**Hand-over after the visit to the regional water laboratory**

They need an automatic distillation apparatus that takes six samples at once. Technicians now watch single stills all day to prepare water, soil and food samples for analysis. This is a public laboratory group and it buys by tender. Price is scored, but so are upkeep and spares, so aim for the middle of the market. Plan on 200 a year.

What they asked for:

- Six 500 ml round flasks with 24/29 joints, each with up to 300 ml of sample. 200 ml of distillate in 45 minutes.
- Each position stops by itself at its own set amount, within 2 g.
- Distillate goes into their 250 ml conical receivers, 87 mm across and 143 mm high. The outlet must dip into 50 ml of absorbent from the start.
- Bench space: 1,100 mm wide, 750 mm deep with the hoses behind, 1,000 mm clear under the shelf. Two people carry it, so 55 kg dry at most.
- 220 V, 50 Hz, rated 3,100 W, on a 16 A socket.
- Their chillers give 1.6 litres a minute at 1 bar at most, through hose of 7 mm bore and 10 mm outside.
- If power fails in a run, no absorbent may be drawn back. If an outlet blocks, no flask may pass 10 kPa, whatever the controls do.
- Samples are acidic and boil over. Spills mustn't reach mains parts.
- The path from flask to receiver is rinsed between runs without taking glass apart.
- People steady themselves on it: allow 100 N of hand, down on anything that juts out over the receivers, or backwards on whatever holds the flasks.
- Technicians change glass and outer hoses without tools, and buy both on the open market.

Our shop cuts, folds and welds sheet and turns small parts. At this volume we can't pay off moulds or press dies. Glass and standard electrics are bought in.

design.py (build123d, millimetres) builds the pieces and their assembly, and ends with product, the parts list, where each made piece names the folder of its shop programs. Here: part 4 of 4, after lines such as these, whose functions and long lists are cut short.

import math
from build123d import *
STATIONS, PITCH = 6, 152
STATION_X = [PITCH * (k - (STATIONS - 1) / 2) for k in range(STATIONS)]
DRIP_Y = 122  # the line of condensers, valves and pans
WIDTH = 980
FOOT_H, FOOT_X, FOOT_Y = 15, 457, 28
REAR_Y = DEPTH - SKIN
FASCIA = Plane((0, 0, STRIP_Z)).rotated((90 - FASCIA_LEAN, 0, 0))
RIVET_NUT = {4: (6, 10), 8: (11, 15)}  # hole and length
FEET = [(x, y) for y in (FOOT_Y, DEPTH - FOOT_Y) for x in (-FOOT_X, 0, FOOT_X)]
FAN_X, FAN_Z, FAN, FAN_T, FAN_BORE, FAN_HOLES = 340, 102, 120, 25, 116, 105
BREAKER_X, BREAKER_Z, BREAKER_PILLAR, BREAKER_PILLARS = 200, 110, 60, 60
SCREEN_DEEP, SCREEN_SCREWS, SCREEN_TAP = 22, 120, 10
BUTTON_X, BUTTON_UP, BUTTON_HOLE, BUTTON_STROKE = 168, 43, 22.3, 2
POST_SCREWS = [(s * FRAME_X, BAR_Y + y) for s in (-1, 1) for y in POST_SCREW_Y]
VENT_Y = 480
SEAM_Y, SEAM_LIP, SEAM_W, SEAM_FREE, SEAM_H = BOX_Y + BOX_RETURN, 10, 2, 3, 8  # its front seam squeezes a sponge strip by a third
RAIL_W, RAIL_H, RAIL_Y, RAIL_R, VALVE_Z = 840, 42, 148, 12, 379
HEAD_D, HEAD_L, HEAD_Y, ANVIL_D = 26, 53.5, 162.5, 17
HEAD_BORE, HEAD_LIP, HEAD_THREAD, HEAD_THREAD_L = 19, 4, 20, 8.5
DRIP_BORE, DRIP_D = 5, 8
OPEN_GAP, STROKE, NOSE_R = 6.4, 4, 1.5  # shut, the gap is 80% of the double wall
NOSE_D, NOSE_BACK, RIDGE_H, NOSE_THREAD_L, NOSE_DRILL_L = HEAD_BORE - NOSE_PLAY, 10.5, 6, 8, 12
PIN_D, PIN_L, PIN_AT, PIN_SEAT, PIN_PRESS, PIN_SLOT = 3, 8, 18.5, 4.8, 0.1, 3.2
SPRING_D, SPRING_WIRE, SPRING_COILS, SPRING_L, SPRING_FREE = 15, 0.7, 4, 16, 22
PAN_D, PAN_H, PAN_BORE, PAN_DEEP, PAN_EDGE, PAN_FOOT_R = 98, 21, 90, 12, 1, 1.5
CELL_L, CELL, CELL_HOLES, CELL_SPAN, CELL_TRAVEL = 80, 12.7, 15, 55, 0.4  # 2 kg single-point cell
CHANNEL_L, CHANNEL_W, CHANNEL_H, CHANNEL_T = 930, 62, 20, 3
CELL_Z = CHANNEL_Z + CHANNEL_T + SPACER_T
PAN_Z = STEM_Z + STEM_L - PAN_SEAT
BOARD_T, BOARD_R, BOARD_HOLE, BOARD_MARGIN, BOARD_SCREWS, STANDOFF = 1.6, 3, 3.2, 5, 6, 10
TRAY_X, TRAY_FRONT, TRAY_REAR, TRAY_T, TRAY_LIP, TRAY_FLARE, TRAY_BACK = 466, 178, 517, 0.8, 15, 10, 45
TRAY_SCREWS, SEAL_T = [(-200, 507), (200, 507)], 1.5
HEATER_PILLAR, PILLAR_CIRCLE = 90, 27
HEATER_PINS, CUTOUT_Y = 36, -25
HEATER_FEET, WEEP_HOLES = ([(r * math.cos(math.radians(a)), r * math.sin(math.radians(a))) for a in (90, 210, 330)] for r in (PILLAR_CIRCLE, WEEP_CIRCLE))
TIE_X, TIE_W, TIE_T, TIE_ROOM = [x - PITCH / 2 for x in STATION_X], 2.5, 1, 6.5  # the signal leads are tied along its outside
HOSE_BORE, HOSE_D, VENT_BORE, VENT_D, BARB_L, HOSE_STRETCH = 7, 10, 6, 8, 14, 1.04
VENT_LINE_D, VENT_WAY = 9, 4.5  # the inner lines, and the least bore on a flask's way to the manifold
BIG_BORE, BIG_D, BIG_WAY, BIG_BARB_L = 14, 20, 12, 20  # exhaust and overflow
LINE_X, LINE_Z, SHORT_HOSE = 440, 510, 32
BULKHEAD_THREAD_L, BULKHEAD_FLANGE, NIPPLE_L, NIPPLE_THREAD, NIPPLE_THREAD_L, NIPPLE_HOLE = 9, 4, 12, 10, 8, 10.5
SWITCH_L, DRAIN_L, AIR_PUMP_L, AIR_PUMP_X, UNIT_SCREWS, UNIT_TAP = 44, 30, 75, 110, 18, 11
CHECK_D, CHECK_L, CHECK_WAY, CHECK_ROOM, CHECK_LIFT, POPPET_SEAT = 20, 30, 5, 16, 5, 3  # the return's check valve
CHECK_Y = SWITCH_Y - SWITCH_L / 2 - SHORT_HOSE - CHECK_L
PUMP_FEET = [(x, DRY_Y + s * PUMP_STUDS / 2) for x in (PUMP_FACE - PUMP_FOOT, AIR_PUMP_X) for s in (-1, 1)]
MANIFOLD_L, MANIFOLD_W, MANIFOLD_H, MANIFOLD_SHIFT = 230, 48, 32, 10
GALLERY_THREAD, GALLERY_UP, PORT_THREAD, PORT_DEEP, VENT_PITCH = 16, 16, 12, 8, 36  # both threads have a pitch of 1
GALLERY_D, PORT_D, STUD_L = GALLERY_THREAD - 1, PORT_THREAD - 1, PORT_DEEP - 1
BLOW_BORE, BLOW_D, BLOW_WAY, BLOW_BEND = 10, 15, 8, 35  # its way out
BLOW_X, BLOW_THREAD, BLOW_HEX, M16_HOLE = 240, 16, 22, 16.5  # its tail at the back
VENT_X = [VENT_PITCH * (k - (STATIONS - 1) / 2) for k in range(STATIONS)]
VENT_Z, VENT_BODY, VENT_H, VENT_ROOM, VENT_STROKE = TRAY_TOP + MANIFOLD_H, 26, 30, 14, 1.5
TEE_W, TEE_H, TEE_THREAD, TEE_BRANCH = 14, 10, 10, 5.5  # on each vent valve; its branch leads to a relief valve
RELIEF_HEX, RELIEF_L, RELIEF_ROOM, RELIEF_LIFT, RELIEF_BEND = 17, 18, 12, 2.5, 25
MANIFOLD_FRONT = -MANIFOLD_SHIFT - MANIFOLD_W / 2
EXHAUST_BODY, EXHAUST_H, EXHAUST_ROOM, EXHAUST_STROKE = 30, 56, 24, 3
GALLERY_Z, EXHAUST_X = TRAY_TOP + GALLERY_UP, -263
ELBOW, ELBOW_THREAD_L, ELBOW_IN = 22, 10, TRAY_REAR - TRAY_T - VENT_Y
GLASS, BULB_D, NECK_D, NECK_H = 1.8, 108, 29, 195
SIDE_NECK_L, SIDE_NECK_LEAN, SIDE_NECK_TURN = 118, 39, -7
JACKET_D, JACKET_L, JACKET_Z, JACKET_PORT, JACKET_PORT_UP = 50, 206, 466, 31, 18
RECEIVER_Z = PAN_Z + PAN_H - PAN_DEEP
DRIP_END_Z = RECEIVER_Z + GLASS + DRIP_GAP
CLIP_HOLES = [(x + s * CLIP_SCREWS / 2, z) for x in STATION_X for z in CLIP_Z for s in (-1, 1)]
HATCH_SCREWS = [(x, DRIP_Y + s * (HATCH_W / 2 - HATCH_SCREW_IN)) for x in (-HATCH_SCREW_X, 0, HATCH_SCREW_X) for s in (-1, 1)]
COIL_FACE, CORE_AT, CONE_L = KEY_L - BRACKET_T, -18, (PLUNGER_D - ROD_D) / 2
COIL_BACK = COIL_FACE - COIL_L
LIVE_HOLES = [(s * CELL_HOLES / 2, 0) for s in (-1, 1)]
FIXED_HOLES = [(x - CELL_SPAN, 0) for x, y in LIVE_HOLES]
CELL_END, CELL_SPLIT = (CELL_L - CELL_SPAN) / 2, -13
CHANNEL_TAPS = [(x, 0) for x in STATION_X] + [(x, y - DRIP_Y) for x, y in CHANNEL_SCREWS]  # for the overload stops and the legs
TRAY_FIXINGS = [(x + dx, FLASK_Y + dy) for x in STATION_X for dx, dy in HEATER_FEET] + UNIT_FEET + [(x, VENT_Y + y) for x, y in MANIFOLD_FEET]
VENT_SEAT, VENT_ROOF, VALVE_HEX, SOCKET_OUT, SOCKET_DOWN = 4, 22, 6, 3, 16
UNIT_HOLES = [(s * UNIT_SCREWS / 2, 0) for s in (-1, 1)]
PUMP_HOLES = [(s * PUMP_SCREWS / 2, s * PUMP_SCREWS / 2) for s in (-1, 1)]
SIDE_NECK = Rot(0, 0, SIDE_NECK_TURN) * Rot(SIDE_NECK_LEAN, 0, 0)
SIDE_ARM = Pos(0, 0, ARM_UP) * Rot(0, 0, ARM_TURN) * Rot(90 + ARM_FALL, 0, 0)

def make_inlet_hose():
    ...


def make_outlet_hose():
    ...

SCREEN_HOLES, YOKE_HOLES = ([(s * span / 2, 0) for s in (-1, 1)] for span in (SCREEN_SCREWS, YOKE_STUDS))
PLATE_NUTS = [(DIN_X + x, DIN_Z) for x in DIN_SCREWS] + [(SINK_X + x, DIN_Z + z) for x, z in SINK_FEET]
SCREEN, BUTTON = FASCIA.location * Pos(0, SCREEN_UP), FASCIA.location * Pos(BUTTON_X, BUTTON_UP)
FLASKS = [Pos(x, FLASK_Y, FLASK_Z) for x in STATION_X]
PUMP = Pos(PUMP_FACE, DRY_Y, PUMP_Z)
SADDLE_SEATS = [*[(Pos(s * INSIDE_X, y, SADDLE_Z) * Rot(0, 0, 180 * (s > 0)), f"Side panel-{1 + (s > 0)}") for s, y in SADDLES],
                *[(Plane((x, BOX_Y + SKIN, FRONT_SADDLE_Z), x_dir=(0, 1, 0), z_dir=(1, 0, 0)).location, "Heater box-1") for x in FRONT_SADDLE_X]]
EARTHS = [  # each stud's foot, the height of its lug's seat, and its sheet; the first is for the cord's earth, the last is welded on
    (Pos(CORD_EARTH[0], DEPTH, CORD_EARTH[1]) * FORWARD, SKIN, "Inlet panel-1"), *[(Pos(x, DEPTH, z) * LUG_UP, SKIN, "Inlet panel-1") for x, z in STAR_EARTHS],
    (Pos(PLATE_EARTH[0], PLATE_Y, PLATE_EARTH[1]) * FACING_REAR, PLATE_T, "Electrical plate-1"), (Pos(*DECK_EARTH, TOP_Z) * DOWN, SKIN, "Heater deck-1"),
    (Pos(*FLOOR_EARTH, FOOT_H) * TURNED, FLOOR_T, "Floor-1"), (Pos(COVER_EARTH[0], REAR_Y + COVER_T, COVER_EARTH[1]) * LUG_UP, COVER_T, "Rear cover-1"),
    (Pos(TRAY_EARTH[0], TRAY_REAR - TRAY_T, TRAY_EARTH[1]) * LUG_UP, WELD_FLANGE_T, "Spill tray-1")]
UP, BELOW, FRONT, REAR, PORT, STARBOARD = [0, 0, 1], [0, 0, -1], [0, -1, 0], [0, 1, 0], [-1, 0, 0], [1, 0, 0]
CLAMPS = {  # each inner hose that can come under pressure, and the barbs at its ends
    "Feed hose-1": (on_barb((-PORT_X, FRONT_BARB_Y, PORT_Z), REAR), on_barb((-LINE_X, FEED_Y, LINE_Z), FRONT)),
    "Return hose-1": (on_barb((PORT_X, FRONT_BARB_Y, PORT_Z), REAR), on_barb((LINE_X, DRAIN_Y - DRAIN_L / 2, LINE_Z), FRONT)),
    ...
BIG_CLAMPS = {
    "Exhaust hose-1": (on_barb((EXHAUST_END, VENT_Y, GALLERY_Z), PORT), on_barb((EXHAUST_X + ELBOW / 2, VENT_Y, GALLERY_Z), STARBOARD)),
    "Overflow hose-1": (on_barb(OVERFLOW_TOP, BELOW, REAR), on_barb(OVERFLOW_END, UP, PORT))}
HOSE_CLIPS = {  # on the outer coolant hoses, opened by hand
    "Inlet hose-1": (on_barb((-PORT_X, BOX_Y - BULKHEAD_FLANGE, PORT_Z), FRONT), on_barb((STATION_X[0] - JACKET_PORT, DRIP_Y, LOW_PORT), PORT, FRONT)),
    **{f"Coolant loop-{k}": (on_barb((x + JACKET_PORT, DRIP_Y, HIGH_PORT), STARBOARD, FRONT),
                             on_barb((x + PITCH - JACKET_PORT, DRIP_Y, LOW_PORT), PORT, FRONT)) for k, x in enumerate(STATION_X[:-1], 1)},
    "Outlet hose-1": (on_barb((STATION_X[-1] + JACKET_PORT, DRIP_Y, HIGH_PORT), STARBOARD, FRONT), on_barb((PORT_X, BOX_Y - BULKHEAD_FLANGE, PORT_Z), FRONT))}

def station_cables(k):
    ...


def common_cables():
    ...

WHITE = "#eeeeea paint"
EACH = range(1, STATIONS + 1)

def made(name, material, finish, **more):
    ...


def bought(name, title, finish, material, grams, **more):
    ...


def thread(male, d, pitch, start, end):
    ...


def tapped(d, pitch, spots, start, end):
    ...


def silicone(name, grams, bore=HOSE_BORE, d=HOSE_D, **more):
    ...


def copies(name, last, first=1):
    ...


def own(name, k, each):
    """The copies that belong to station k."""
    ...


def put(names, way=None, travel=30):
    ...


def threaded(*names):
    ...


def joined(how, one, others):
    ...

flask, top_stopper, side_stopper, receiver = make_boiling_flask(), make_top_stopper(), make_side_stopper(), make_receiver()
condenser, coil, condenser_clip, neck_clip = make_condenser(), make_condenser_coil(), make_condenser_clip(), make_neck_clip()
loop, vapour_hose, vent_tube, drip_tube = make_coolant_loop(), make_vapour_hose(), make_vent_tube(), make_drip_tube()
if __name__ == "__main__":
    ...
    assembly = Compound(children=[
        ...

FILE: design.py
        *[at * SIDE_NECK * Pos(0, 0, SIDE_NECK_L) * side_stopper for at in FLASKS],  # Side stopper
        *[Pos(x, DRIP_Y, JACKET_Z) * condenser for x in STATION_X],  # Condenser
        *[Pos(x, DRIP_Y, JACKET_Z) * coil for x in STATION_X],  # Condenser coil
        *[Pos(x, DRIP_Y, RECEIVER_Z) * receiver for x in STATION_X],  # Receiver
        *[Pos(x, DRIP_Y) * loop for x in STATION_X[:-1]],  # Coolant loop
        make_inlet_hose(),  # Inlet hose-1
        make_outlet_hose(),  # Outlet hose-1
        *[Pos(x, 0) * vapour_hose for x in STATION_X],  # Vapour hose
        *[Pos(x, 0) * vent_tube for x in STATION_X],  # Vent tube
        *[Pos(x, DRIP_Y, DRIP_END_Z) * drip_tube for x in STATION_X],  # Drip tube
    ])

    # ------------------------------------------------------------ pieces

    # The solenoid has 1000 ampere-turns when hot. On its conical pole that gives 14 N open, against 5 N of tube and spring, and 45 N shut, against 27 N.
    # Shut, the iron is near saturation, and 27 N take only 300 ampere-turns. After 0.25 s its driver holds it at 60% duty: 690 ampere-turns, 31 N at least
    # and 4.1 W. With all six shut the heads then stand 25 K over the room.
    solenoid_name = "tubular push solenoid 32 x 55, 24 V 13 W, continuous duty, conical pole, shouldered rod M4 with a locking patch"
    cell_name = "single-point load cell 2 kg, 80 x 12.7 x 12.7"
    vent_name = "solenoid valve 24 V 3 W, normally open, orifice 4.5, for 0.5 bar and 120 C, PTFE and FKM wetted, M12 x 1 with face seal"
    relief_name = "spring-loaded relief valve, opens at 3.5 kPa, orifice 4.5, PVDF and FKM wetted, barb 6 and M12 x 1 with face seal"
    check_name = "spring-loaded check valve, opens at 2 kPa, orifice 5, for 6 bar, PP and EPDM wetted, barbs 7"
    exhaust_name = "solenoid valve 24 V 6 W, normally open, orifice 12, for 0.5 bar and 120 C, PTFE and FKM wetted, M16 x 1 with face seal"
    pump_name, fan_name = "peristaltic pump with gear motor 24 V 10 W, 400 ml/min", "fan 120 x 25 with brushless motor, 24 V 4 W"
    screen_name, button_name = "open-frame 7-inch LCD touchscreen 24 V 6 W, RS-485", "latching push button switch 22 mm with LED, 24 V 3 A"
    condenser_name = "coil condenser 50 x 206 with stop bead and olives 9, borosilicate glass"
    catalogue = {
        "ISO7045 M3x6": ("Scale board screw", "Valve board screw"), "ISO7045 M3x8": ("Pump screw",),
        "ISO7045 M4x6": ("Clip screw", "Rail screw", "DIN screw", "Hatch screw"),
        "ISO7045 M4x8": ("Floor screw", "Cover screw", "Deck screw", "Neck clip screw", "Leg screw", "Channel screw", "Sink screw", "Relay screw",
                         "Breaker screw", "Breaker cover screw"),
        "ISO7045 M4x10": ("Yoke screw",), "ISO7045 M4x16": ("Post screw",), "ISO7045 M5x8": ("Plate screw",),
        "ISO4762 M4x16": ("Stem screw",), "ISO4762 M5x16": ("Cell screw",), "ISO10642 M4x12": ("Pan screw",), "ISO4026 M4x12": ("Stop screw",),
        "TAPPING 4.8x13": ("Fan screw",), "ISO4032 M4": ("Stop nut",), "ISO10511 M4": ("Earth nut",), "ISO4035 M10x1": ("Nipple nut",),
        "ISO4035 M12x1": ("Bulkhead nut",), "CLINCH M3": ("Bracket nut",), "CLINCH M4": ("Clip nut", "Rail nut", "Plate nut", "Hatch nut", "Breaker nut"),
        "STUD M4x12": ("Earth stud",), "STANDOFF M3x10": ("Floor standoff", "Plate standoff"), "DIN6799 9": ("Spring clip",)}
    pieces = {name: {"bought": size} for size, names in catalogue.items() for name in names}
    for name in pieces:  # spills and acid fumes reach the screws and loose nuts; what is pressed into sheet is zinc-plated steel
        if pieces[name]["bought"].startswith(("ISO", "TAPPING")):
            pieces[name] |= {"finish": "stainless steel", "material": "stainless steel A2"}
    for name in ("Sill", "Floor rail", "Front post", "Rear post", "Tray rail", "Top arm", "Cleat", "Top bar", "Top post", "Post foot"):
        pieces |= made(name, "mild steel S235", WHITE)
    for name in ("Side panel", "Base shell", "Upright wall", "Heater box", "Inlet panel", "Heater deck", "Rail band", "Rail top", "Rail bottom"):
        pieces |= made(name, "steel DC01", WHITE)
    for name in ("Valve bracket", "Pump bracket", "Screen yoke", "Cell spacer", "Scale leg"):
        pieces |= made(name, "steel DC01", "zinc steel")
    for name in ("Electrical plate", "Floor", "Floor hatch", "Foot washer"):
        pieces |= made(name, "aluminium 5052-H32", "aluminium")
    for name in ("Spill tray", "Tray end", "Wire duct", "Reflector cup"):
        pieces |= made(name, "stainless steel 304", "stainless steel")

    for entry in (
        {"Valve screw": {"bought": "ISO7045 M3x5", "finish": "blackened steel", "material": "stainless steel A2"}},
        made("Valve head", "aluminium 6061-T6", "aluminium"), made("Pan stem", "aluminium 6061-T6", "aluminium"),
        made("Heat sink", "aluminium 6063-T6", "aluminium"),
        made("Anvil", "acetal (POM)", "black plastic"), made("Nose", "acetal (POM)", "black plastic"), made("Pan", "acetal (POM)", "black plastic"),
        made("Manifold", "PP", "white plastic"), made("Return spring", "stainless steel 304", "stainless steel"),
        made("Screen gasket", "foam", "black rubber"), made("Rear cover", "aluminium 5052-H32", WHITE), made("Breaker cover", "PC V0", "light grey plastic"),
        made("Scale channel", "steel DC01", "zinc steel", threads=tapped(4, 0.7, CHANNEL_TAPS, 0, CHANNEL_T)),
        made("Scale board", "FR4", "green plastic"), made("Valve board", "FR4", "green plastic"),
        *[bought(name, f"flush rivet nut M{d}", "zinc steel", "steel", grams, threads=tapped(d, pitch, [(0, 0)], 0, -RIVET_NUT[d][1]))
          for name, d, pitch, grams in (("Frame nut", 4, 0.7, 1.2), ("Bar nut", 4, 0.7, 1.2), ("Foot nut", 8, 1.25, 5))],
        bought("Foot", "rubber foot 28 x 15 with M8 stud", "black rubber", "rubber", 18, threads=[thread(True, 8, 1.25, (0, 0, FOOT_H), (0, 0, FOOT_H + 14))]),
        bought("Grommet", "rubber grommet 10 x 4", "black rubber", "rubber", 0.6),
        bought("Stem grommet", "open grommet 36 x 30 with a raised lip", "black rubber", "rubber EPDM", 5),
        *[bought(name, "pan head sealing screw M4 x 10 with a captive bonded FKM washer", "stainless steel", "stainless steel A2", 2.3,
                 threads=[thread(True, 4, 0.7, (0, 0, 0), (0, 0, SEAL_T - 10))]) for name in ("Tray screw", "Under screw")],
        bought("Weld stud", "capacitor-discharge weld stud M4 x 12, ISO 13918", "stainless steel", "stainless steel 304", 1.2,
               threads=[thread(True, 4, 0.7, (0, 0, 1.5), (0, 0, 12))]),
        bought("Yoke nut", "serrated flange nut M4, DIN 6923", "zinc steel", "steel", 1.3, threads=tapped(4, 0.7, [(0, 0)], 0, 4.6)),
        bought("Pump nut", "serrated flange nut M4, DIN 6923, A2", "stainless steel", "stainless steel A2", 1.3, threads=tapped(4, 0.7, [(0, 0)], 0, 4.6)),
        bought("Post washer", "stainless washer M4, 14 x 1.5, with a bonded EPDM face", "stainless steel", "stainless steel A2", 1.2),
        bought("Deck seal", "self-adhesive closed-cell silicone sponge strip 8 x 3, cut to length", "white rubber", "foam", 7),
        bought("Duct grommet", "silicone grommet 9 x 6", "white rubber", "silicone", 0.4),
        bought("Duct bush", "open square tube insert 16 x 16, ribbed", "white plastic", "PP", 0.6),
        bought("Duct tie", "tie 100 x 2.5, acid- and heat-resistant ETFE", "white plastic", "ETFE", 0.4),
        bought("Sill plug", "ribbed plug for square tube 20 x 20 x 1", "white plastic", "PP", 3),
        bought("Hose clip", "spring hose clip for 10.6 mm, with thumb tabs", "stainless steel", "stainless steel", 1.7),
        *[bought(name, f"stepless ear hose clamp for {d} mm", "stainless steel", "stainless steel", grams)
          for name, d, grams in (("Hose clamp", HOSE_D, 1.4), ("Big clamp", BIG_D, 2.4))],
        bought("Neck clip", "spring clip 29, white silicone coat", "white plastic", "spring steel", 15, flexible=True),
        bought("Condenser clip", "spring clip 50 on a two-hole foot, white PVC coat", "white plastic", "spring steel", 23, flexible=True),
        bought("Guide pin", "grooved pin 3 x 8, ISO 8745", "stainless steel", "stainless steel", 0.4),
        bought("Wire saddle", "self-adhesive wire saddle 37 x 14", "white plastic", "PA6", 3),
        bought("Solenoid", solenoid_name, "zinc steel", "steel", 225, threads=[thread(True, HEAD_THREAD, 1, (0, 0, 7), (0, 0, COIL_FACE))]),
        bought("Plunger", solenoid_name, "steel", "steel", 78, threads=[thread(True, 4, 0.7, (0, 0, NOSE_BACK + NOSE_THREAD_L), (0, 0, NOSE_BACK))]),
        bought("Breaker pillar", "hexagon spacer M4 x 60", "aluminium", "aluminium", 6,
               threads=tapped(4, 0.7, [(0, 0)], 0, 12) + tapped(4, 0.7, [(0, 0)], BREAKER_PILLAR, BREAKER_PILLAR - 12)),
        bought("Heater pillar", "hexagon spacer M4 x 90, male and female", "stainless steel", "stainless steel", 29,
               threads=tapped(4, 0.7, [(0, 0)], 0, 12) + [thread(True, 4, 0.7, (0, 0, HEATER_PILLAR), (0, 0, HEATER_PILLAR + 8))]),
        bought("Load cell", cell_name, "aluminium", "aluminium", 18, threads=tapped(5, 0.8, FIXED_HOLES, 0, CELL)),
        bought("Live end", cell_name, "aluminium", "aluminium", 10, threads=tapped(4, 0.7, LIVE_HOLES, CELL, 0)),
        bought("Touchscreen", screen_name, "black plastic", "ABS", 400, threads=tapped(4, 0.7, SCREEN_HOLES, -SCREEN_DEEP, SCREEN_TAP - SCREEN_DEEP)),
        bought("Display panel", screen_name, "#2f7fe0 plastic", "glass", 40),
        bought("Button body", button_name, "chrome", "stainless steel", 28, threads=[thread(True, 22, 1, (0, 0, 0), (0, 0, -16))]),
        bought("Button cap", button_name, "#1f8fe8 plastic", "PC", 3),
        bought("Button nut", "lock nut M22 x 1", "chrome", "brass", 4, threads=tapped(22, 1, [(0, 0)], 0, 3)),
        bought("Heater bowl", "far-infrared ceramic heater bowl 220 V 500 W for a 500 ml flask, glazed, with potted leads", "black ceramic", "ceramic", 355,
               threads=tapped(4, 0.7, HEATER_FEET + [(0, CUTOUT_Y)], 0, 10) + tapped(6, 1, [(0, 0)], 0, 13)),
        bought("Insulation", "ceramic fibre insulation shell 131 x 60", "white felt", "ceramic fibre", 52),
        bought("Thermocouple", "thermocouple sensor type K, M6, insulated junction", "stainless steel", "stainless steel", 8,
               threads=[thread(True, 6, 1, (0, 0, 0), (0, 0, 11))]),
        bought("Thermal cutout", "ceramic thermal cut-out KSD301, 250 C, 250 V 10 A, M4 stud, with potted leads", "white ceramic", "ceramic", 8,
               threads=[thread(True, 4, 0.7, (0, 0, 0), (0, 0, 7))]),
        bought("Vent valve", vent_name, "black plastic", "PTFE", 56,
               threads=[thread(True, PORT_THREAD, 1, (0, 0, 0), (0, 0, -STUD_L)), *tapped(TEE_THREAD, 1, [(0, 0)], VENT_H, VENT_H - STUD_L)]),
        bought("Vent tee", "male run tee with barbs 6, M10 x 1 with lock ring and face seal", "white plastic", "PVDF", 4,
               threads=[thread(True, TEE_THREAD, 1, (0, 0, 0), (0, 0, 1 - STUD_L))]),
        bought("Relief valve", relief_name, "white plastic", "PVDF", 7, threads=[thread(True, PORT_THREAD, 1, (0, 0, RELIEF_L), (0, 0, RELIEF_L + STUD_L))]),
        bought("Relief poppet", relief_name, "white plastic", "PVDF", 1),
        *[bought(name, title, "white plastic", "PP", grams, threads=[thread(True, PORT_THREAD, 1, (0, 0, 0), (0, 0, -STUD_L))]) for name, title, grams in (
            ("Gallery plug", "hexagon socket taper plug M12 x 1", 0.6), ("Relief barb", "hose barb 10, M12 x 1 with face seal", 1.4))],
        bought("Relief bulkhead", "bulkhead fitting with hose barbs 10, M16 x 1.5 with face seal", "white plastic", "PP", 3.5,
               threads=[thread(True, BLOW_THREAD, 1.5, (0, 0, 0), (0, 0, -BULKHEAD_THREAD_L))]),
        bought("Relief nut", "lock nut M16 x 1.5", "white plastic", "PP", 1, threads=tapped(BLOW_THREAD, 1.5, [(0, 0)], 0, 5)),
        silicone("Blow-off hose", 17, BLOW_BORE, BLOW_D),
        bought("Check valve", check_name, "white plastic", "PP", 5), bought("Check poppet", check_name, "white plastic", "PP", 2),
        bought("Vent plunger", vent_name, "steel", "stainless steel", 11),
        bought("Exhaust valve", exhaust_name, "black plastic", "PTFE", 110, threads=[thread(True, GALLERY_THREAD, 1, (0, 0, 0), (0, 0, -STUD_L))]),
        bought("Exhaust plunger", exhaust_name, "steel", "stainless steel", 25),
        bought("Rinse barb", "hose barb 7, M16 x 1 with face seal", "white plastic", "PP", 3, threads=[thread(True, GALLERY_THREAD, 1, (0, 0, 0), (0, 0, -STUD_L))]),
        bought("Tray drain", "weld-on hose tail 14", "stainless steel", "stainless steel 304", 11),
        bought("Elbow bulkhead", "bulkhead elbow with hose tails 14, M20 x 1.5 with face seal", "white plastic", "PP", 16,
               threads=[thread(True, 20, 1.5, (0, 0, 0), (0, 0, ELBOW_THREAD_L))]),
        bought("Rinse pump", pump_name, "#2a5caa plastic", "PP", 210, threads=[thread(False, 3, 0.5, (0, y, z), (8, y, z)) for y, z in PUMP_HOLES]),
        bought("Pump rotor", pump_name, "white plastic", "acetal", 12),
        bought("Flow switch", "reed flow switch 24 V, 1 L/min, potted", "black plastic", "PP", 45, threads=tapped(4, 0.7, UNIT_HOLES, 0, UNIT_TAP)),
        bought("Drain valve", "three-way solenoid valve 24 V 5 W, EPDM, with moulded-in coil", "white plastic", "PP", 110,
               threads=tapped(4, 0.7, UNIT_HOLES, 0, UNIT_TAP)),
        bought("Inlet valve", "three-way solenoid valve 24 V 5 W, normally closed, EPDM", "white plastic", "PP", 125,
               threads=tapped(4, 0.7, UNIT_HOLES, 0, UNIT_TAP)),
        bought("Air pump", "diaphragm air pump 24 V 5 W, 3 L/min, on a two-hole foot", "grey plastic", "ABS", 72),
        bought("Air filter", "intake air filter 24 with hose barb 7", "white plastic", "PP", 4),
        bought("Bulkhead", "bulkhead hose fitting, barb 7 inside and olive 9 outside, M12 x 1", "nickel", "stainless steel", 16,
               threads=[thread(True, 12, 1, (0, 0, 0), (0, 0, -BULKHEAD_THREAD_L))]),
        bought("Deck nipple", "bulkhead hose fitting 6, M10 x 1", "white plastic", "PTFE", 3,
               threads=[thread(True, NIPPLE_THREAD, 1, (0, 0, 0), (0, 0, -NIPPLE_THREAD_L))]),
        *[silicone(name, grams) for name, grams in (
            ("Short hose", 2), ("Link hose", 4), ("Intake hose", 2), ("Air hose", 14), ("Discharge hose", 12), ("Rinse hose", 19), ("Feed hose", 14),
            ("Return hose", 6), ("Coolant loop", 13), ("Inlet hose", 8), ("Outlet hose", 9), ("Vapour hose", 12))],
        *[silicone(name, grams, VENT_BORE, VENT_LINE_D) for name, grams in (
            ("Inner vent line", 5), ("Middle vent line", 10), ("Outer vent line", 14), ("Relief hose", 6))],
        silicone("Exhaust hose", 15, BIG_BORE, BIG_D), silicone("Overflow hose", 77, BIG_BORE, BIG_D), silicone("Vent tube", 8, VENT_BORE, VENT_D),
        bought("Drip tube", f"silicone hose {DRIP_BORE} x {DRIP_D}, 50 Shore A, cut to length", "#f4f4ee rubber", "silicone", 10, tube=DRIP_D),
        bought("DIN rail", "top-hat rail 35 x 7.5, 530 long", "zinc steel", "steel", 180),
        bought("Breaker rail", "top-hat rail 35 x 7.5, 76 long", "zinc steel", "steel", 26),
        bought("PLC", "PLC 24 V 6 W, 8 inputs, 24 transistor outputs, 2 x RS-485", "light grey plastic", "PC-ABS V0", 380),
        bought("Temperature module", "PLC input module 24 V 2 W, 6 thermocouple channels", "light grey plastic", "PC-ABS V0", 130),
        bought("Drive relay", "rail relay, coil 24 V 0.6 W, two make contacts 24 V 8 A", "grey plastic", "PA6 V0", 65),
        bought("Power supply", "rail power supply 220 V to 24 V, 150 W, fused", "dark grey plastic", "PC V0", 310),
        bought("Contactor", "contactor 2-pole 220 V 25 A, coil 24 V 2 W", "white plastic", "PA6 V0", 140),
        bought("Fuse holder", "rail fuse holder with fuse 10 x 38, 4 A", "white plastic", "PA6 V0", 50),
        bought("Busbar", "insulated comb busbar, 6 pins at 18, 63 A", "grey plastic", "copper", 20),
        bought("Neutral block", "rail terminal block, 12 ways, 63 A", "blue plastic", "PA6 V0", 60),
        bought("Solid state relay", "solid-state relay, zero-crossing, 220 V 10 A, input 24 V", "black plastic", "PBT-GF30 V0", 85),
        bought("Breaker", "circuit breaker switch 2-pole 220 V 20 A with 30 mA leakage trip", "white plastic", "PA6 V0", 190),
        bought("Fan", fan_name, "black plastic", "PBT-GF30", 110), bought("Impeller", fan_name, "black plastic", "PBT-GF30", 45),
        bought("Cord gland", "cable gland M20", "black plastic", "PA6", 11, threads=[thread(True, 20, 1.5, (0, 0, 0), (0, 0, -9))]),
        *[bought(name, "lock nut M20 x 1.5", "black plastic", "PA6", 2, threads=tapped(20, 1.5, [(0, 0)], 0, 5)) for name in ("Gland nut", "Elbow nut")],
        bought("Mains plug", "mains plug 250 V 16 A with earth, on a cord 3 x 2.5 mm2", "black plastic", "PVC", 70),
        bought("Earth lug", "earth ring terminal M4, 2.5 mm2", "tin", "copper", 1.5),
        bought("Boiling flask", "two-neck boiling flask 500 ml with side arm, 24/29, borosilicate glass", "clear", "glass", 230),
        bought("Top stopper", "glass stopper 24/29 with bent nipple", "clear", "glass", 21), bought("Side stopper", "glass stopper 24/29", "clear", "glass", 20),
        bought("Condenser", condenser_name, "clear", "glass", 145), bought("Condenser coil", condenser_name, "clear", "glass", 65),
        bought("Receiver", "conical flask 250 ml, 29/32, borosilicate glass", "clear", "glass", 116),
    ):
        pieces |= entry

    # ------------------------------------------------------------ joins: seams are TIG, in a jig; stitched on the skin and ground flush, tight on the tray

    skins = ("Base shell-1", "Upright wall-1", "Heater box-1", "Inlet panel-1")
    rail_units = ["PLC-1", "Temperature module-1", "Drive relay-1", "Power supply-1", "Contactor-1", *copies("Fuse holder", STATIONS), "Neutral block-1"]
    vent_lines = [f"{name} vent line-{k}" for k, names in ((1, ("Outer", "Middle", "Inner")), (2, ("Inner", "Middle", "Outer"))) for name in names]
    nut_seats = ["Sill-1", "Sill-1", "Sill-2", "Sill-2", "Tray rail-1", "Tray rail-1", "Top arm-1", "Top arm-1", "Top arm-2", "Top arm-2",
                 *["Rear post-1"] * 3, *["Rear post-2"] * 3, "Tray rail-1", "Rear post-1", "Rear post-2", "Sill-1", "Sill-1", "Sill-2", "Sill-2"]
    # Coolant, 1.6 L/min at 0.3 bar from a chiller of 1 bar at most: in by the inlet valve, up through each jacket, out by the drain valve, the check valve and
    #   the flow switch. Off, the inlet valve shuts the supply and the check valve the return, so that only the jackets can run to the drain.
    #   The inlet valve shuts the supply when the flow stops and whenever the drain valve shuts the outlet. To empty the jackets the air pump blows in at the
    #   top of the last one, and drives the water back out of the low ports and the inlet valve's drain port.
    # Vents: each flask top leads through its valve to the manifold, which the exhaust valve holds open to the air, also when the power is off.
    #   Six flasks that boil on at 100 W each stand at 0.05 kPa; at the full 500 W they would stand at 1.2 kPa, as they do while distilling.
    # Relief: beside each vent valve a relief valve opens at 3.5 kPa, whatever the controls do; a run reaches 2 kPa with the tube dipped.
    #   It blows into the manifold's front gallery, which is always open to a tail of its own at the back.
    #   With its outlet blocked and its vent shut, a flask at 500 W blows off 0.37 L/s at 5 kPa, which is 2.3 N on a stopper.
    # Rinse: the exhaust shuts and the pump sucks on the vents' gallery, which draws pure water from a receiver back through the coil into its flask.
    hose_ends = {
        "Feed hose-1": ("Inlet valve-1", "Bulkhead-1"), "Inlet hose-1": ("Bulkhead-1", "Condenser-1"), "Outlet hose-1": ("Condenser-6", "Bulkhead-2"),
        "Return hose-1": ("Bulkhead-2", "Drain valve-1"), "Link hose-1": ("Drain valve-1", "Check valve-1"), "Short hose-1": ("Check valve-1", "Flow switch-1"),
        "Intake hose-1": ("Air filter-1", "Air pump-1"), "Air hose-1": ("Air pump-1", "Drain valve-1"), "Overflow hose-1": ("Tray drain-1", "Elbow bulkhead-2"),
        "Rinse hose-1": ("Rinse barb-1", "Rinse pump-1"), "Discharge hose-1": ("Rinse pump-1", "Bulkhead-3"),
        "Blow-off hose-1": ("Relief barb-1", "Relief bulkhead-1"),
        "Exhaust hose-1": ("Exhaust valve-1", "Elbow bulkhead-1"), **{f"Coolant loop-{k}": (f"Condenser-{k}", f"Condenser-{k + 1}") for k in EACH[:-1]}}
    clamps_on = {name: own(clamp, k, 2) for clamp, hoses in (("Hose clamp", CLAMPS), ("Big clamp", BIG_CLAMPS), ("Hose clip", HOSE_CLIPS)) for k, name in enumerate(hoses, 1)}
    joins = [
        ["Upright wall-1", "Base shell-1", "weld"], ["Upright wall-1", "Heater box-1", "weld"], ["Rail top-1", "Rail band-1", "weld"],
        ["Rail bottom-1", "Rail band-1", "weld"],
        *[[f"Frame nut-{k}", seat, "crimp"] for k, seat in enumerate(nut_seats, 1)], *joined("crimp", "Top bar-1", copies("Bar nut", STATIONS)),
        *joined("crimp", "Floor rail-1", copies("Foot nut", 3)), *joined("crimp", "Floor rail-2", copies("Foot nut", 6, 4)),
        *joined("press", "Heater box-1", copies("Clip nut", len(CLIP_HOLES))), *joined("press", "Rail band-1", copies("Rail nut", 4)),
        *joined("press", "Electrical plate-1", copies("Plate nut", len(PLATE_NUTS)) + copies("Plate standoff", BOARD_SCREWS)),
        *joined("weld", "Spill tray-1", [*copies("Tray end", 2), "Tray drain-1", *copies("Weld stud", 7, 3)]),
        *joined("weld", "Base shell-1", copies("Weld stud", 2)), *joined("weld", "Wire duct-1", copies("Tray end", 2)), ["Duct bush-1", "Wire duct-1", "press"],
        *joined("snap", "Wire duct-1", copies("Duct grommet", STATIONS)), *joined("tie", "Wire duct-1", copies("Duct tie", len(TIE_X))),
        *joined("press", "Inlet panel-1", copies("Breaker nut", 2)), *joined("snap", "Base shell-1", copies("Stem grommet", STATIONS)),
        *[join for name, clamps in clamps_on.items() for join in joined("clamp", name, clamps)],
        *joined("press", "Floor-1", copies("Floor standoff", BOARD_SCREWS) + copies("Hatch nut", len(HATCH_SCREWS))),
        *joined("press", "Rail top-1", copies("Rail nut", 9, 5)),
        ["Deck seal-1", "Heater box-1", "glue"], ["Screen gasket-1", "Base shell-1", "glue"],  # their adhesive backs
        *joined("press", "Busbar-1", copies("Fuse holder", STATIONS)),  # the holders' own terminal screws clamp its pins
        *[[f"Wire saddle-{k}", sheet, "glue"] for k, (at, sheet) in enumerate(SADDLE_SEATS, 1)],
        *[[f"Earth stud-{k}", sheet, "press"] for k, (at, t, sheet) in enumerate(EARTHS[:-1], 1)],
        *joined("snap", "Upright wall-1", copies("Grommet", STATIONS)), *joined("snap", "DIN rail-1", rail_units), ["Breaker-1", "Breaker rail-1", "snap"]]
    for k in (1, 2):
        joins += joined("weld", f"Sill-{k}", ["Floor rail-1", "Floor rail-2", f"Front post-{k}", f"Rear post-{k}"])
        joins += joined("weld", f"Top arm-{k}", [f"Front post-{k}", f"Rear post-{k}"]) + joined("weld", f"Front post-{k}", own("Cleat", k, 2))
        joins += joined("weld", f"Side panel-{k}", [*skins, f"Front post-{k}", f"Rear post-{k}"]) + joined("weld", f"Top post-{k}", ["Top bar-1", f"Post foot-{k}"])
        joins += [["Tray rail-1", f"Rear post-{k}", "weld"]]
        joins += [[f"Foot nut-{k + len(FEET)}", f"Sill-{k}", "crimp"], [f"Sill plug-{k}", f"Sill-{k}", "press"]]
    for k in EACH:
        hose_ends |= {f"Vapour hose-{k}": (f"Boiling flask-{k}", f"Condenser-{k}"), f"Vent tube-{k}": (f"Top stopper-{k}", f"Deck nipple-{k}"),
                      f"Drip tube-{k}": (f"Condenser-{k}",), vent_lines[k - 1]: (f"Vent tee-{k}", f"Deck nipple-{k}"),
                      f"Relief hose-{k}": (f"Vent tee-{k}", f"Relief valve-{k}")}
        joins += [[f"Anvil-{k}", f"Valve head-{k}", "press"], [f"Guide pin-{k}", f"Nose-{k}", "press"], [f"Spring clip-{k}", f"Plunger-{k}", "snap"],
                  [f"Receiver-{k}", f"Pan-{k}", "rests"], [f"Neck clip-{k}", f"Boiling flask-{k}", "clamp"],
                  *joined("press", f"Valve bracket-{k}", own("Bracket nut", k, 2)), *joined("clamp", f"Condenser-{k}", own("Condenser clip", k, 2)),
                  *joined("press", f"Boiling flask-{k}", [f"Top stopper-{k}", f"Side stopper-{k}"])]  # ground tapers, seated and freed by hand
    joins += [[name, end, "press"] for name, ends in hose_ends.items() for end in ends]  # stretched over barbs by hand

    # ------------------------------------------------------------ order of assembly

    outward, inward = list(FASCIA.z_dir), list(-FASCIA.z_dir)

    def earthed(k, way):
        return [put(f"Earth lug-{k}", way, 15), put(f"Earth nut-{k}", way, 15)]

    def clamped(*names):
        """Each hose has its two clamps slid on. Once it is on its barbs, ear clamps are pinched shut and spring clips are let go."""
        return [step for name in names for step in (*threaded(name), {"put": clamps_on[name], "along": name})]

    def with_inserts(sheet, inserts, way):
        """Self-clinching parts are pressed into the loose sheet, and studs are welded on it."""
        return {"group": f"{sheet} with inserts", "steps": [put(sheet), put(inserts, way, 15)]}

    def pinch_valve(k):
        return {"group": f"valve {k}", "steps": [
            put([f"Solenoid-{k}", f"Plunger-{k}"]), put(f"Return spring-{k}", REAR), put(f"Spring clip-{k}", PORT, 20),
            with_inserts(f"Valve bracket-{k}", own("Bracket nut", k, 2), BELOW), put(f"@Valve bracket-{k} with inserts", FRONT, 45), put(f"Nose-{k}", FRONT),
            {"group": f"head {k}", "steps": [put(f"Valve head-{k}"), put(f"Anvil-{k}", REAR, 60)]},
            put(f"@head {k}", FRONT, 50), put(f"Guide pin-{k}", BELOW, 15)]}

    def heater(k):
        return {"group": f"heater {k}", "steps": [
            put(f"Heater bowl-{k}"), put(f"Insulation-{k}", BELOW, 80), put(f"Reflector cup-{k}", BELOW, 85), put(f"Thermocouple-{k}", BELOW),
            put(f"Thermal cutout-{k}", BELOW),
            put(own("Heater pillar", k, 3), BELOW)]}

    scales = {"group": "scales", "steps": [
        put("Scale channel-1"), put(copies("Stop screw", STATIONS), BELOW, 20), put(copies("Stop nut", STATIONS), BELOW, 20),
        put(copies("Cell spacer", STATIONS), UP), *[put([f"Load cell-{k}", f"Live end-{k}"], UP) for k in EACH], put(copies("Cell screw", 12), BELOW),
        put(copies("Pan stem", STATIONS), UP), put(copies("Stem screw", 12), UP, 40)]}
    breaker = {"group": "breaker", "steps": [
        put("Breaker rail-1"), put(copies("Breaker pillar", 2), REAR), put(copies("Breaker screw", 2), FRONT, 15), put("Breaker-1", REAR, 70)]}
    floor = {"group": "floor", "steps": [
        put("Floor-1"), put(copies("Floor standoff", BOARD_SCREWS) + ["Earth stud-10"], BELOW, 15), put(copies("Hatch nut", len(HATCH_SCREWS)), UP, 10),
        *earthed(10, UP), put("Scale board-1", UP), put(copies("Scale board screw", BOARD_SCREWS), UP, 15)]}
    valve_rail = {"group": "valve rail", "steps": [
        put("Rail band-1"), {"put": copies("Rail nut", 4), "path": [[0, -15, 0], [0, 0, 50]]},
        with_inserts("Rail top-1", copies("Rail nut", 9, 5), FRONT), put("@Rail top-1 with inserts", UP), put("Rail bottom-1", BELOW),
        *[step for k in EACH for step in (pinch_valve(k), put(f"@valve {k}", REAR, 150))], put(copies("Valve screw", 12), UP, 15)]}
    electrics = {"group": "electrics", "steps": [
        put("Electrical plate-1"), put(copies("Plate nut", len(PLATE_NUTS)) + copies("Plate standoff", BOARD_SCREWS) + ["Earth stud-8"], FRONT, 20),
        *earthed(8, REAR), put("DIN rail-1", REAR), put(copies("DIN screw", 3), REAR, 15), put("Heat sink-1", REAR), put(copies("Sink screw", 4), REAR, 40),
        put(copies("Solid state relay", STATIONS), REAR), put(copies("Relay screw", 12), REAR, 35),
        put("Valve board-1", REAR), put(copies("Valve board screw", BOARD_SCREWS), REAR, 15), put(rail_units, REAR), put("Busbar-1", UP, 15)]}
    pump = {"group": "pump", "steps": [
        put("Pump bracket-1"), put(["Rinse pump-1", "Pump rotor-1"], STARBOARD, 70), put(copies("Pump screw", 2), PORT, 15)]}
    manifold = {"group": "manifold", "steps": [
        put("Manifold-1"), put("Gallery plug-1", PORT), put("Relief barb-1", STARBOARD),
        *[put([f"Vent valve-{k}", f"Vent plunger-{k}"], UP) for k in EACH], put(["Exhaust valve-1", "Exhaust plunger-1"], PORT),
        put("Rinse barb-1", STARBOARD), *[put([f"Relief valve-{k}", f"Relief poppet-{k}"], FRONT) for k in EACH], put(copies("Vent tee", STATIONS), UP),
        *threaded(*copies("Relief hose", STATIONS))]}
    tray = {"group": "tray", "steps": [
        put("Spill tray-1"), put("Tray end-1", PORT), put("Tray end-2", STARBOARD), put("Tray drain-1", BELOW), put("Weld stud-3", FRONT, 15),
        put(copies("Weld stud", 7, 4), UP, 15), put("Wire duct-1", UP), *earthed(12, FRONT),
        put(copies("Duct grommet", STATIONS), UP, 10), put("Duct bush-1", STARBOARD, 15),
        put("Relief bulkhead-1", REAR), put("Relief nut-1", FRONT),
        put("Bulkhead-3", REAR), put("Bulkhead nut-3", FRONT), put(["Elbow bulkhead-1", "Inlet valve-1", "Flow switch-1"], FRONT, 40),
        put("Elbow nut-1", REAR, 35), put("Exhaust hose-1", STARBOARD, 22), {"put": clamps_on["Exhaust hose-1"], "along": "Exhaust hose-1"},
        manifold, {"put": ["@manifold"], "path": [[22, 0, 0], [0, 0, 60]]}, pump, put("@pump", UP, 60),
        put("Short hose-1", FRONT, 16), {"put": clamps_on["Short hose-1"], "along": "Short hose-1"},
        {"put": ["Check valve-1", "Check poppet-1"], "path": [[0, -15, 0], [-30, 0, 0], [0, 35, 0], [0, 0, 60]]},
        put(["Drain valve-1", "Air pump-1"], UP, 60), put(copies("Pump nut", len(PUMP_FEET)), UP, 15),
        *[step for k in EACH for step in (heater(k), put(f"@heater {k}", UP, 170))],
        put(copies("Under screw", len(TRAY_FIXINGS)), BELOW, 15),
        *clamped("Link hose-1", "Air hose-1", "Discharge hose-1"), *threaded("Blow-off hose-1", "Rinse hose-1"),
        put("Intake hose-1", UP, 16), put("Air filter-1", UP, 16),
        # the heaters' leads are drawn through the duct, and the signal leads tied along it
        {"put": copies("Duct tie", len(TIE_X)), "in_place": "tied"}]}
    deck = {"group": "deck", "steps": [
        put("Heater deck-1"), put("Earth stud-9", UP, 15), *earthed(9, BELOW), put(copies("Deck nipple", STATIONS), UP), put(copies("Nipple nut", STATIONS), BELOW)]}
    top_frame = {"group": "top frame", "steps": [
        put("Top bar-1"), put(copies("Top post", 2), BELOW), put(copies("Post foot", 2), BELOW, 10), put(copies("Bar nut", STATIONS), FRONT, 15),
        put(copies("Neck clip", STATIONS), FRONT), put(copies("Neck clip screw", STATIONS), FRONT, 45)]}
    cover = {"group": "cover", "steps": [put("Rear cover-1"), put("Earth stud-11", REAR, 15), *earthed(11, FRONT)]}
    inlet_panel = {"group": "inlet panel", "steps": [put("Inlet panel-1"), put(copies("Earth stud", 7), REAR, 15), put(copies("Breaker nut", 2), FRONT, 10)]}

    order = [
        # the cabinet is welded, then coated with its threads and earth lands masked
        put(copies("Sill", 2)), put(copies("Floor rail", 2), UP), put(copies("Front post", 2) + copies("Rear post", 2), UP), put("Tray rail-1", REAR),
        put(copies("Top arm", 2), UP), put(copies("Cleat", 4), REAR), put("Side panel-1", PORT), put("Side panel-2", STARBOARD),
        with_inserts("Base shell-1", copies("Weld stud", 2), inward), put("@Base shell-1 with inserts", FRONT, 280), put("Upright wall-1", FRONT, 260),
        with_inserts("Heater box-1", copies("Clip nut", len(CLIP_HOLES)), REAR), put("@Heater box-1 with inserts", FRONT, 120),
        inlet_panel, put("@inlet panel", REAR),
        put(copies("Frame nut", 4) + copies("Foot nut", 8), BELOW, 20), put(copies("Frame nut", 10, 5), UP, 15), put(copies("Frame nut", 19, 11), REAR, 15),
        put(copies("Frame nut", 21, 20), STARBOARD, 15), put(copies("Frame nut", 23, 22), PORT, 15),
        # what goes in while the floor is off
        put("Screen gasket-1", REAR, 90), put(["Touchscreen-1", "Display panel-1"], REAR, 90),
        put("Screen yoke-1", inward, 40), put(copies("Yoke screw", 2) + copies("Yoke nut", 2), inward, 15),
        put(["Button body-1", "Button cap-1"], outward, 45), put("Button nut-1", inward, 40),
        put(["Fan-1", "Impeller-1"], FRONT), put(copies("Fan screw", 4), REAR, 20), put("Cord gland-1", REAR),
        *[{"put": names, "path": [[0, -70, 0], [0, 0, -160]]} for names in (["Gland nut-1"], ["Elbow bulkhead-2"], copies("Earth lug", 7), copies("Earth nut", 7))],
        put("Elbow nut-2", REAR, 35), breaker, put("@breaker", FRONT, 40), put(copies("Breaker screw", 4, 3), REAR, 15),
        put(copies("Bulkhead", 2), FRONT), put(copies("Bulkhead nut", 2), REAR), put(copies("Grommet", STATIONS), FRONT, 10),
        put(copies("Wire saddle", 3), STARBOARD), put(copies("Wire saddle", 5, 4), PORT), put(copies("Wire saddle", len(SADDLE_SEATS), 6), REAR),
        scales, put("@scales", BELOW, 150), put(copies("Scale leg", 2), BELOW, 110),
        put(copies("Leg screw", 2), STARBOARD, 15), put(copies("Leg screw", 4, 3), PORT, 15),
        floor, put("@floor", BELOW, 40), put(copies("Floor screw", 4), BELOW, 15), put(copies("Sill plug", 2), REAR, 15),
        put(copies("Foot washer", 2), BELOW, 10), put(copies("Foot", 8), BELOW, 20),
        # the stems are centred in their grommets, and the channel is tightened through the hatch
        put(copies("Stem grommet", STATIONS), UP, 20), put(copies("Channel screw", 4), BELOW, 110),
        put("Floor hatch-1", BELOW, 10), put(copies("Hatch screw", len(HATCH_SCREWS)), BELOW, 15),
        put(copies("Pan", STATIONS), UP), put(copies("Pan screw", STATIONS), UP),
        # from the back, then from above
        valve_rail, put("@valve rail", FRONT, 160), put(copies("Rail screw", 9), REAR, 15),
        electrics, {"put": ["@electrics"], "path": [[0, 25, 0], [0, 0, 40], [0, 230, 0]]}, put(copies("Plate screw", 4), REAR, 20),
        tray, {"put": ["@tray"], "path": [[0, 0, 6], [0, 45, 0], [0, 0, 50], [0, 350, 0]]}, put(copies("Tray screw", 2), UP, 50),
        *clamped("Overflow hose-1", "Feed hose-1", "Return hose-1"),
        put("Deck seal-1", UP, 15), deck, {"put": ["@deck"], "path": [[0, SEAM_FREE - SEAM_W, 0], [0, 0, 50]]},
        put(copies("Deck screw", 2), REAR, 15), *threaded(*vent_lines),
        top_frame, put("@top frame", UP), put(copies("Post washer", len(POST_SCREWS)), UP, 15), put(copies("Post screw", len(POST_SCREWS)), UP, 20),
        # the cord and the contactor's wires are clamped in the breaker through its window, which is then covered
        put("Mains plug-1", UP), put("Breaker cover-1", REAR), put(copies("Breaker cover screw", 2), REAR, 15),
        cover, put("@cover", REAR), put(copies("Cover screw", 7), REAR, 15),
        # glass and hoses
        put(copies("Condenser clip", 12), FRONT), put(copies("Clip screw", len(CLIP_HOLES)), FRONT, 15),
        {"put": copies("Boiling flask", STATIONS), "path": [[0, 0, 51], [0, -120, 0], [0, 0, 60]]},
        put(copies("Top stopper", STATIONS), UP, 35),
        *[put([f"Condenser-{k}", f"Condenser coil-{k}"], FRONT, 60) for k in EACH], {"put": copies("Receiver", STATIONS), "path": [[0, 0, 20], [0, -120, 0]]},
        *clamped("Inlet hose-1", *copies("Coolant loop", STATIONS - 1), "Outlet hose-1"),
        *threaded(*[f"{name}-{k}" for name in ("Vapour hose", "Vent tube", "Drip tube") for k in EACH]),
        put(copies("Side stopper", STATIONS), Plane(SIDE_NECK).z_dir, 80)]

    # ------------------------------------------------------------ axes

    bodies = {"frame": [], "button": ["Button cap-1"], "pump rotor": ["Pump rotor-1"], "impeller": ["Impeller-1"], "exhaust plunger": ["Exhaust plunger-1"],
              "check poppet": ["Check poppet-1"]}
    joints = [
        {"name": "button", "type": "slide", "on": "frame", "moves": "button", "at": list(BUTTON.position), "axis": inward, "range": [0, BUTTON_STROKE],
         "holds_by": ["Button body-1", "Button cap-1"]},
        {"name": "rinse pump", "type": "hinge", "on": "frame", "moves": "pump rotor", "at": list(PUMP.position), "axis": STARBOARD},
        {"name": "fan", "type": "hinge", "on": "frame", "moves": "impeller", "at": [FAN_X, REAR_Y - FAN_T / 2, FAN_Z], "axis": REAR},
        {"name": "exhaust", "type": "slide", "on": "frame", "moves": "exhaust plunger", "at": [-(MANIFOLD_L + VENT_ROOF) / 2, VENT_Y, GALLERY_Z], "axis": STARBOARD,
         "range": [0, EXHAUST_STROKE]},
        {"name": "check", "type": "slide", "on": "frame", "moves": "check poppet", "at": [LINE_X, CHECK_Y + CHECK_L / 2, LINE_Z], "axis": REAR,
         "range": [0, CHECK_LIFT], "holds_by": "load"}]  # the flow lifts it against the unit's own spring
    drives = [{"joint": "rinse pump", "by": ["Rinse pump-1", "Pump rotor-1"], "rated": 0.12, "peak": 0.3, "speed": 1800},
              {"joint": "fan", "by": ["Fan-1", "Impeller-1"], "rated": 0.007, "peak": 0.014, "speed": 15000},
              {"joint": "exhaust", "by": ["Exhaust valve-1", "Exhaust plunger-1"], "rated": 5, "peak": 10, "speed": 60}]
    stops, springs = [], []

    for k, x in enumerate(STATION_X, 1):
        bodies |= {f"nose {k}": [f"Plunger-{k}", f"Nose-{k}", f"Guide pin-{k}", f"Spring clip-{k}"], f"vent plunger {k}": [f"Vent plunger-{k}"],
                   f"relief poppet {k}": [f"Relief poppet-{k}"],
                   f"pan {k}": [f"Live end-{k}", f"Pan stem-{k}", *own("Stem screw", k, 2), f"Pan-{k}", f"Pan screw-{k}", f"Receiver-{k}"]}
        joints += [
            {"name": f"pinch {k}", "type": "slide", "on": "frame", "moves": f"nose {k}", "at": [x, HEAD_Y - PIN_AT, VALVE_Z], "axis": FRONT, "range": [0, STROKE]},
            {"name": f"scale {k}", "type": "slide", "on": "frame", "moves": f"pan {k}", "at": [x + CELL_SPLIT, DRIP_Y, CELL_Z + CELL / 2], "axis": BELOW,
             "range": [0, CELL_TRAVEL], "holds_by": "load"},  # the cell's own spring, up to the overload stop
            {"name": f"vent {k}", "type": "slide", "on": "frame", "moves": f"vent plunger {k}", "at": [VENT_X[k - 1], VENT_Y, VENT_Z + VENT_H / 2], "axis": BELOW,
             "range": [0, VENT_STROKE]},
            {"name": f"relief {k}", "type": "slide", "on": "frame", "moves": f"relief poppet {k}", "axis": REAR, "range": [0, RELIEF_LIFT],
             "at": [VENT_X[k - 1], VENT_Y + MANIFOLD_FRONT - RELIEF_L / 2, GALLERY_Z], "holds_by": "load"}]
        drives += [{"joint": f"pinch {k}", "by": [f"Solenoid-{k}", f"Plunger-{k}"], "rated": 14, "peak": 45, "speed": 60},
                   {"joint": f"vent {k}", "by": [f"Vent valve-{k}", f"Vent plunger-{k}"], "rated": 3, "peak": 4, "speed": 30}]
        stops += [{"joint": f"pinch {k}", "at": at, "between": [f"Guide pin-{k}", f"Valve head-{k}"]} for at in (0, STROKE)]
        stops.append({"joint": f"scale {k}", "at": CELL_TRAVEL, "between": [f"Live end-{k}", f"Stop screw-{k}"]})
        springs.append({"copy": f"Return spring-{k}", "from": ["frame", [x, HEAD_Y - COIL_BACK, VALVE_Z]],
                        "to": [f"nose {k}", [x, HEAD_Y - COIL_BACK + SPRING_L, VALVE_Z]]})

    # A run: the button makes the drives live; shut the vents, distil. A heater is turned down as its pan nears the weight, so that the bowl's stored heat
    # goes into the last 30 ml. At the weight it stops and the vent opens, and only then is the outlet pinched; then open up and rinse.
    show = [
        {"move": {"button": BUTTON_STROKE}, "seconds": 0.4}, {"light": True, "seconds": 0.3},
        {"move": {"fan": 360, "check": CHECK_LIFT, **{f"vent {k}": VENT_STROKE for k in EACH}}, "seconds": 0.4},
        {"move": {"fan": 1080, **{f"scale {k}": 0.75 * CELL_TRAVEL for k in EACH}}, "seconds": 1, "steady": True},
        {"move": {"fan": 1440, "vent 1": 0}, "seconds": 0.35},
        *[{"move": {"fan": 1080 + 360 * k, f"pinch {k - 1}": STROKE, f"vent {k}": 0}, "seconds": 0.35} for k in EACH[1:]],
        {"move": {"fan": 3600, f"pinch {STATIONS}": STROKE}, "seconds": 0.35},
        {"move": {"fan": 3960, "exhaust": EXHAUST_STROKE, **{f"pinch {k}": 0 for k in EACH}}, "seconds": 0.4},
        {"move": {"fan": 4680, "rinse pump": 1080, **{f"scale {k}": 0 for k in EACH}}, "seconds": 1, "steady": True},
        {"move": {"exhaust": 0, "check": 0}, "seconds": 0.3}]

    # Rails
    #   220 V 14.1 A: plug, cord 3 x 2.5 mm2, 20 A breaker with leakage trip, contactor (2.5 mm2), busbar, six 4 A fuses, six relays, cut-outs and heaters
    #     (1 mm2, glass-fibre sleeved, 2.3 A each, up the right end and through the wire duct), back to the underside of the neutral block.
    #   Earth: the cord to a stud of its own on the cabinet; from six more, one wire each, to tray with heaters, deck, plate, 24 V supply, rear cover and floor.
    #   24 V 6.2 A from the power supply, fed ahead of the contactor: PLC with module 0.35 A, screen 0.25 A, scale board 0.05 A, two coils 0.1 A.
    #   24 V 4.7 A for all drives, through the drive relay's first pole (1 mm2) to the valve board; a station's pinch and vent are never on together.
    #   5 V 0.5 A on the scale board: six bridge converters, controller, buzzer.
    # Stop: the front button holds the drive relay. Out, it cuts every drive and, by the second pole, the contactor: heaters and pumps stop, vents and outlets
    #   spring open and the coolant shuts. A PLC input reads the relay, and a run goes on only from the screen.
    # Drivers and inputs (24 V leads run in pairs, up the left end)
    #   Pinch solenoids, 0.54 A to pull in and 0.3 A to hold: the valve board's current-limited drivers 1 to 6, through the wall's grommets.
    #   Vent valves 0.13 A: outputs 7 to 12. Outputs 7 to 16 each have a fuse of their own.
    #   Rinse pump with exhaust valve 0.67 A, air pump with drain valve 0.42 A, inlet valve 0.21 A, fan 0.17 A: outputs 13 to 16. A 20-core cable comes from the PLC.
    #   Relays: PLC outputs 17 to 22. Contactor coil: output 23. The button's lamp: output 24.
    #   Load cells: scale board, four-core shielded, then RS-485 to the PLC. Thermocouples: temperature module. Flow switch: PLC input. Screen: RS-485.
    cables = [cable for k in range(STATIONS) for cable in station_cables(k)] + common_cables()

    product = {
        "name": "Automatic six-position distillation apparatus",
        "yearly": 200,
        "pieces": pieces, "bodies": bodies, "joins": joins, "joints": joints, "stops": stops, "springs": springs, "drives": drives,
        "cables": cables, "order": order, "show": show,
        "tools": [{"on": f"Pan-{k}", "at": [x, DRIP_Y, PAN_Z + PAN_H], "payload_kg": 0.5} for k, x in enumerate(STATION_X, 1)],
        "carries": [{"on": copies("Heater bowl", STATIONS), "newtons": 5 * STATIONS}],  # six full flasks
        "spec": {
            "size": [WIDTH, None, None],
            "grams": 50000,
            "volts": 220, "watts": 3100, "hot": {f"Heater bowl-{k}": 400 for k in EACH},  # at the bowl's face; its bosses stay under the cut-out's 250 C
            "loads": [{"on": "Rail top-1", "newtons": 100, "way": BELOW}, {"on": "Top bar-1", "newtons": 100, "way": REAR}],  # a hand
            "flows": [
                {"of": "water", "bar": 0.3, "in": [-LINE_X, TRAY_REAR + 11, LINE_Z], "out": [LINE_X, TRAY_REAR + 11, LINE_Z],
                 "open": {"check": CHECK_LIFT}, "shut": {"check": 0}, "bore": 4},
                {"of": "water", "bar": 0, "in": list((FLASKS[0] * SIDE_ARM * Pos(0, 0, NECK_D / 2)).position), "out": [STATION_X[0], DRIP_Y, DRIP_END_Z + 4],
                 "open": {"pinch 1": 0, "vent 1": VENT_STROKE}, "shut": {"pinch 1": STROKE, "vent 1": VENT_STROKE}, "bore": 3},
                {"of": "air", "bar": 0.05, "in": list((FLASKS[0] * Pos(0, 0, NECK_H)).position), "out": [BLOW_X, TRAY_REAR + 11, GALLERY_Z],
                 "open": {"pinch 1": STROKE, "vent 1": VENT_STROKE, "exhaust": EXHAUST_STROKE, "relief 1": RELIEF_LIFT},
                 "shut": {"pinch 1": STROKE, "vent 1": VENT_STROKE}, "bore": 2},
                {"of": "air", "bar": 0.05, "in": list((FLASKS[0] * Pos(0, 0, NECK_H)).position), "out": [EXHAUST_X, TRAY_REAR + 20, GALLERY_Z],
                 "open": {"pinch 1": STROKE, "vent 1": 0}, "shut": {"pinch 1": STROKE, "vent 1": VENT_STROKE, "relief 1": RELIEF_LIFT}, "bore": 2}]},
    }
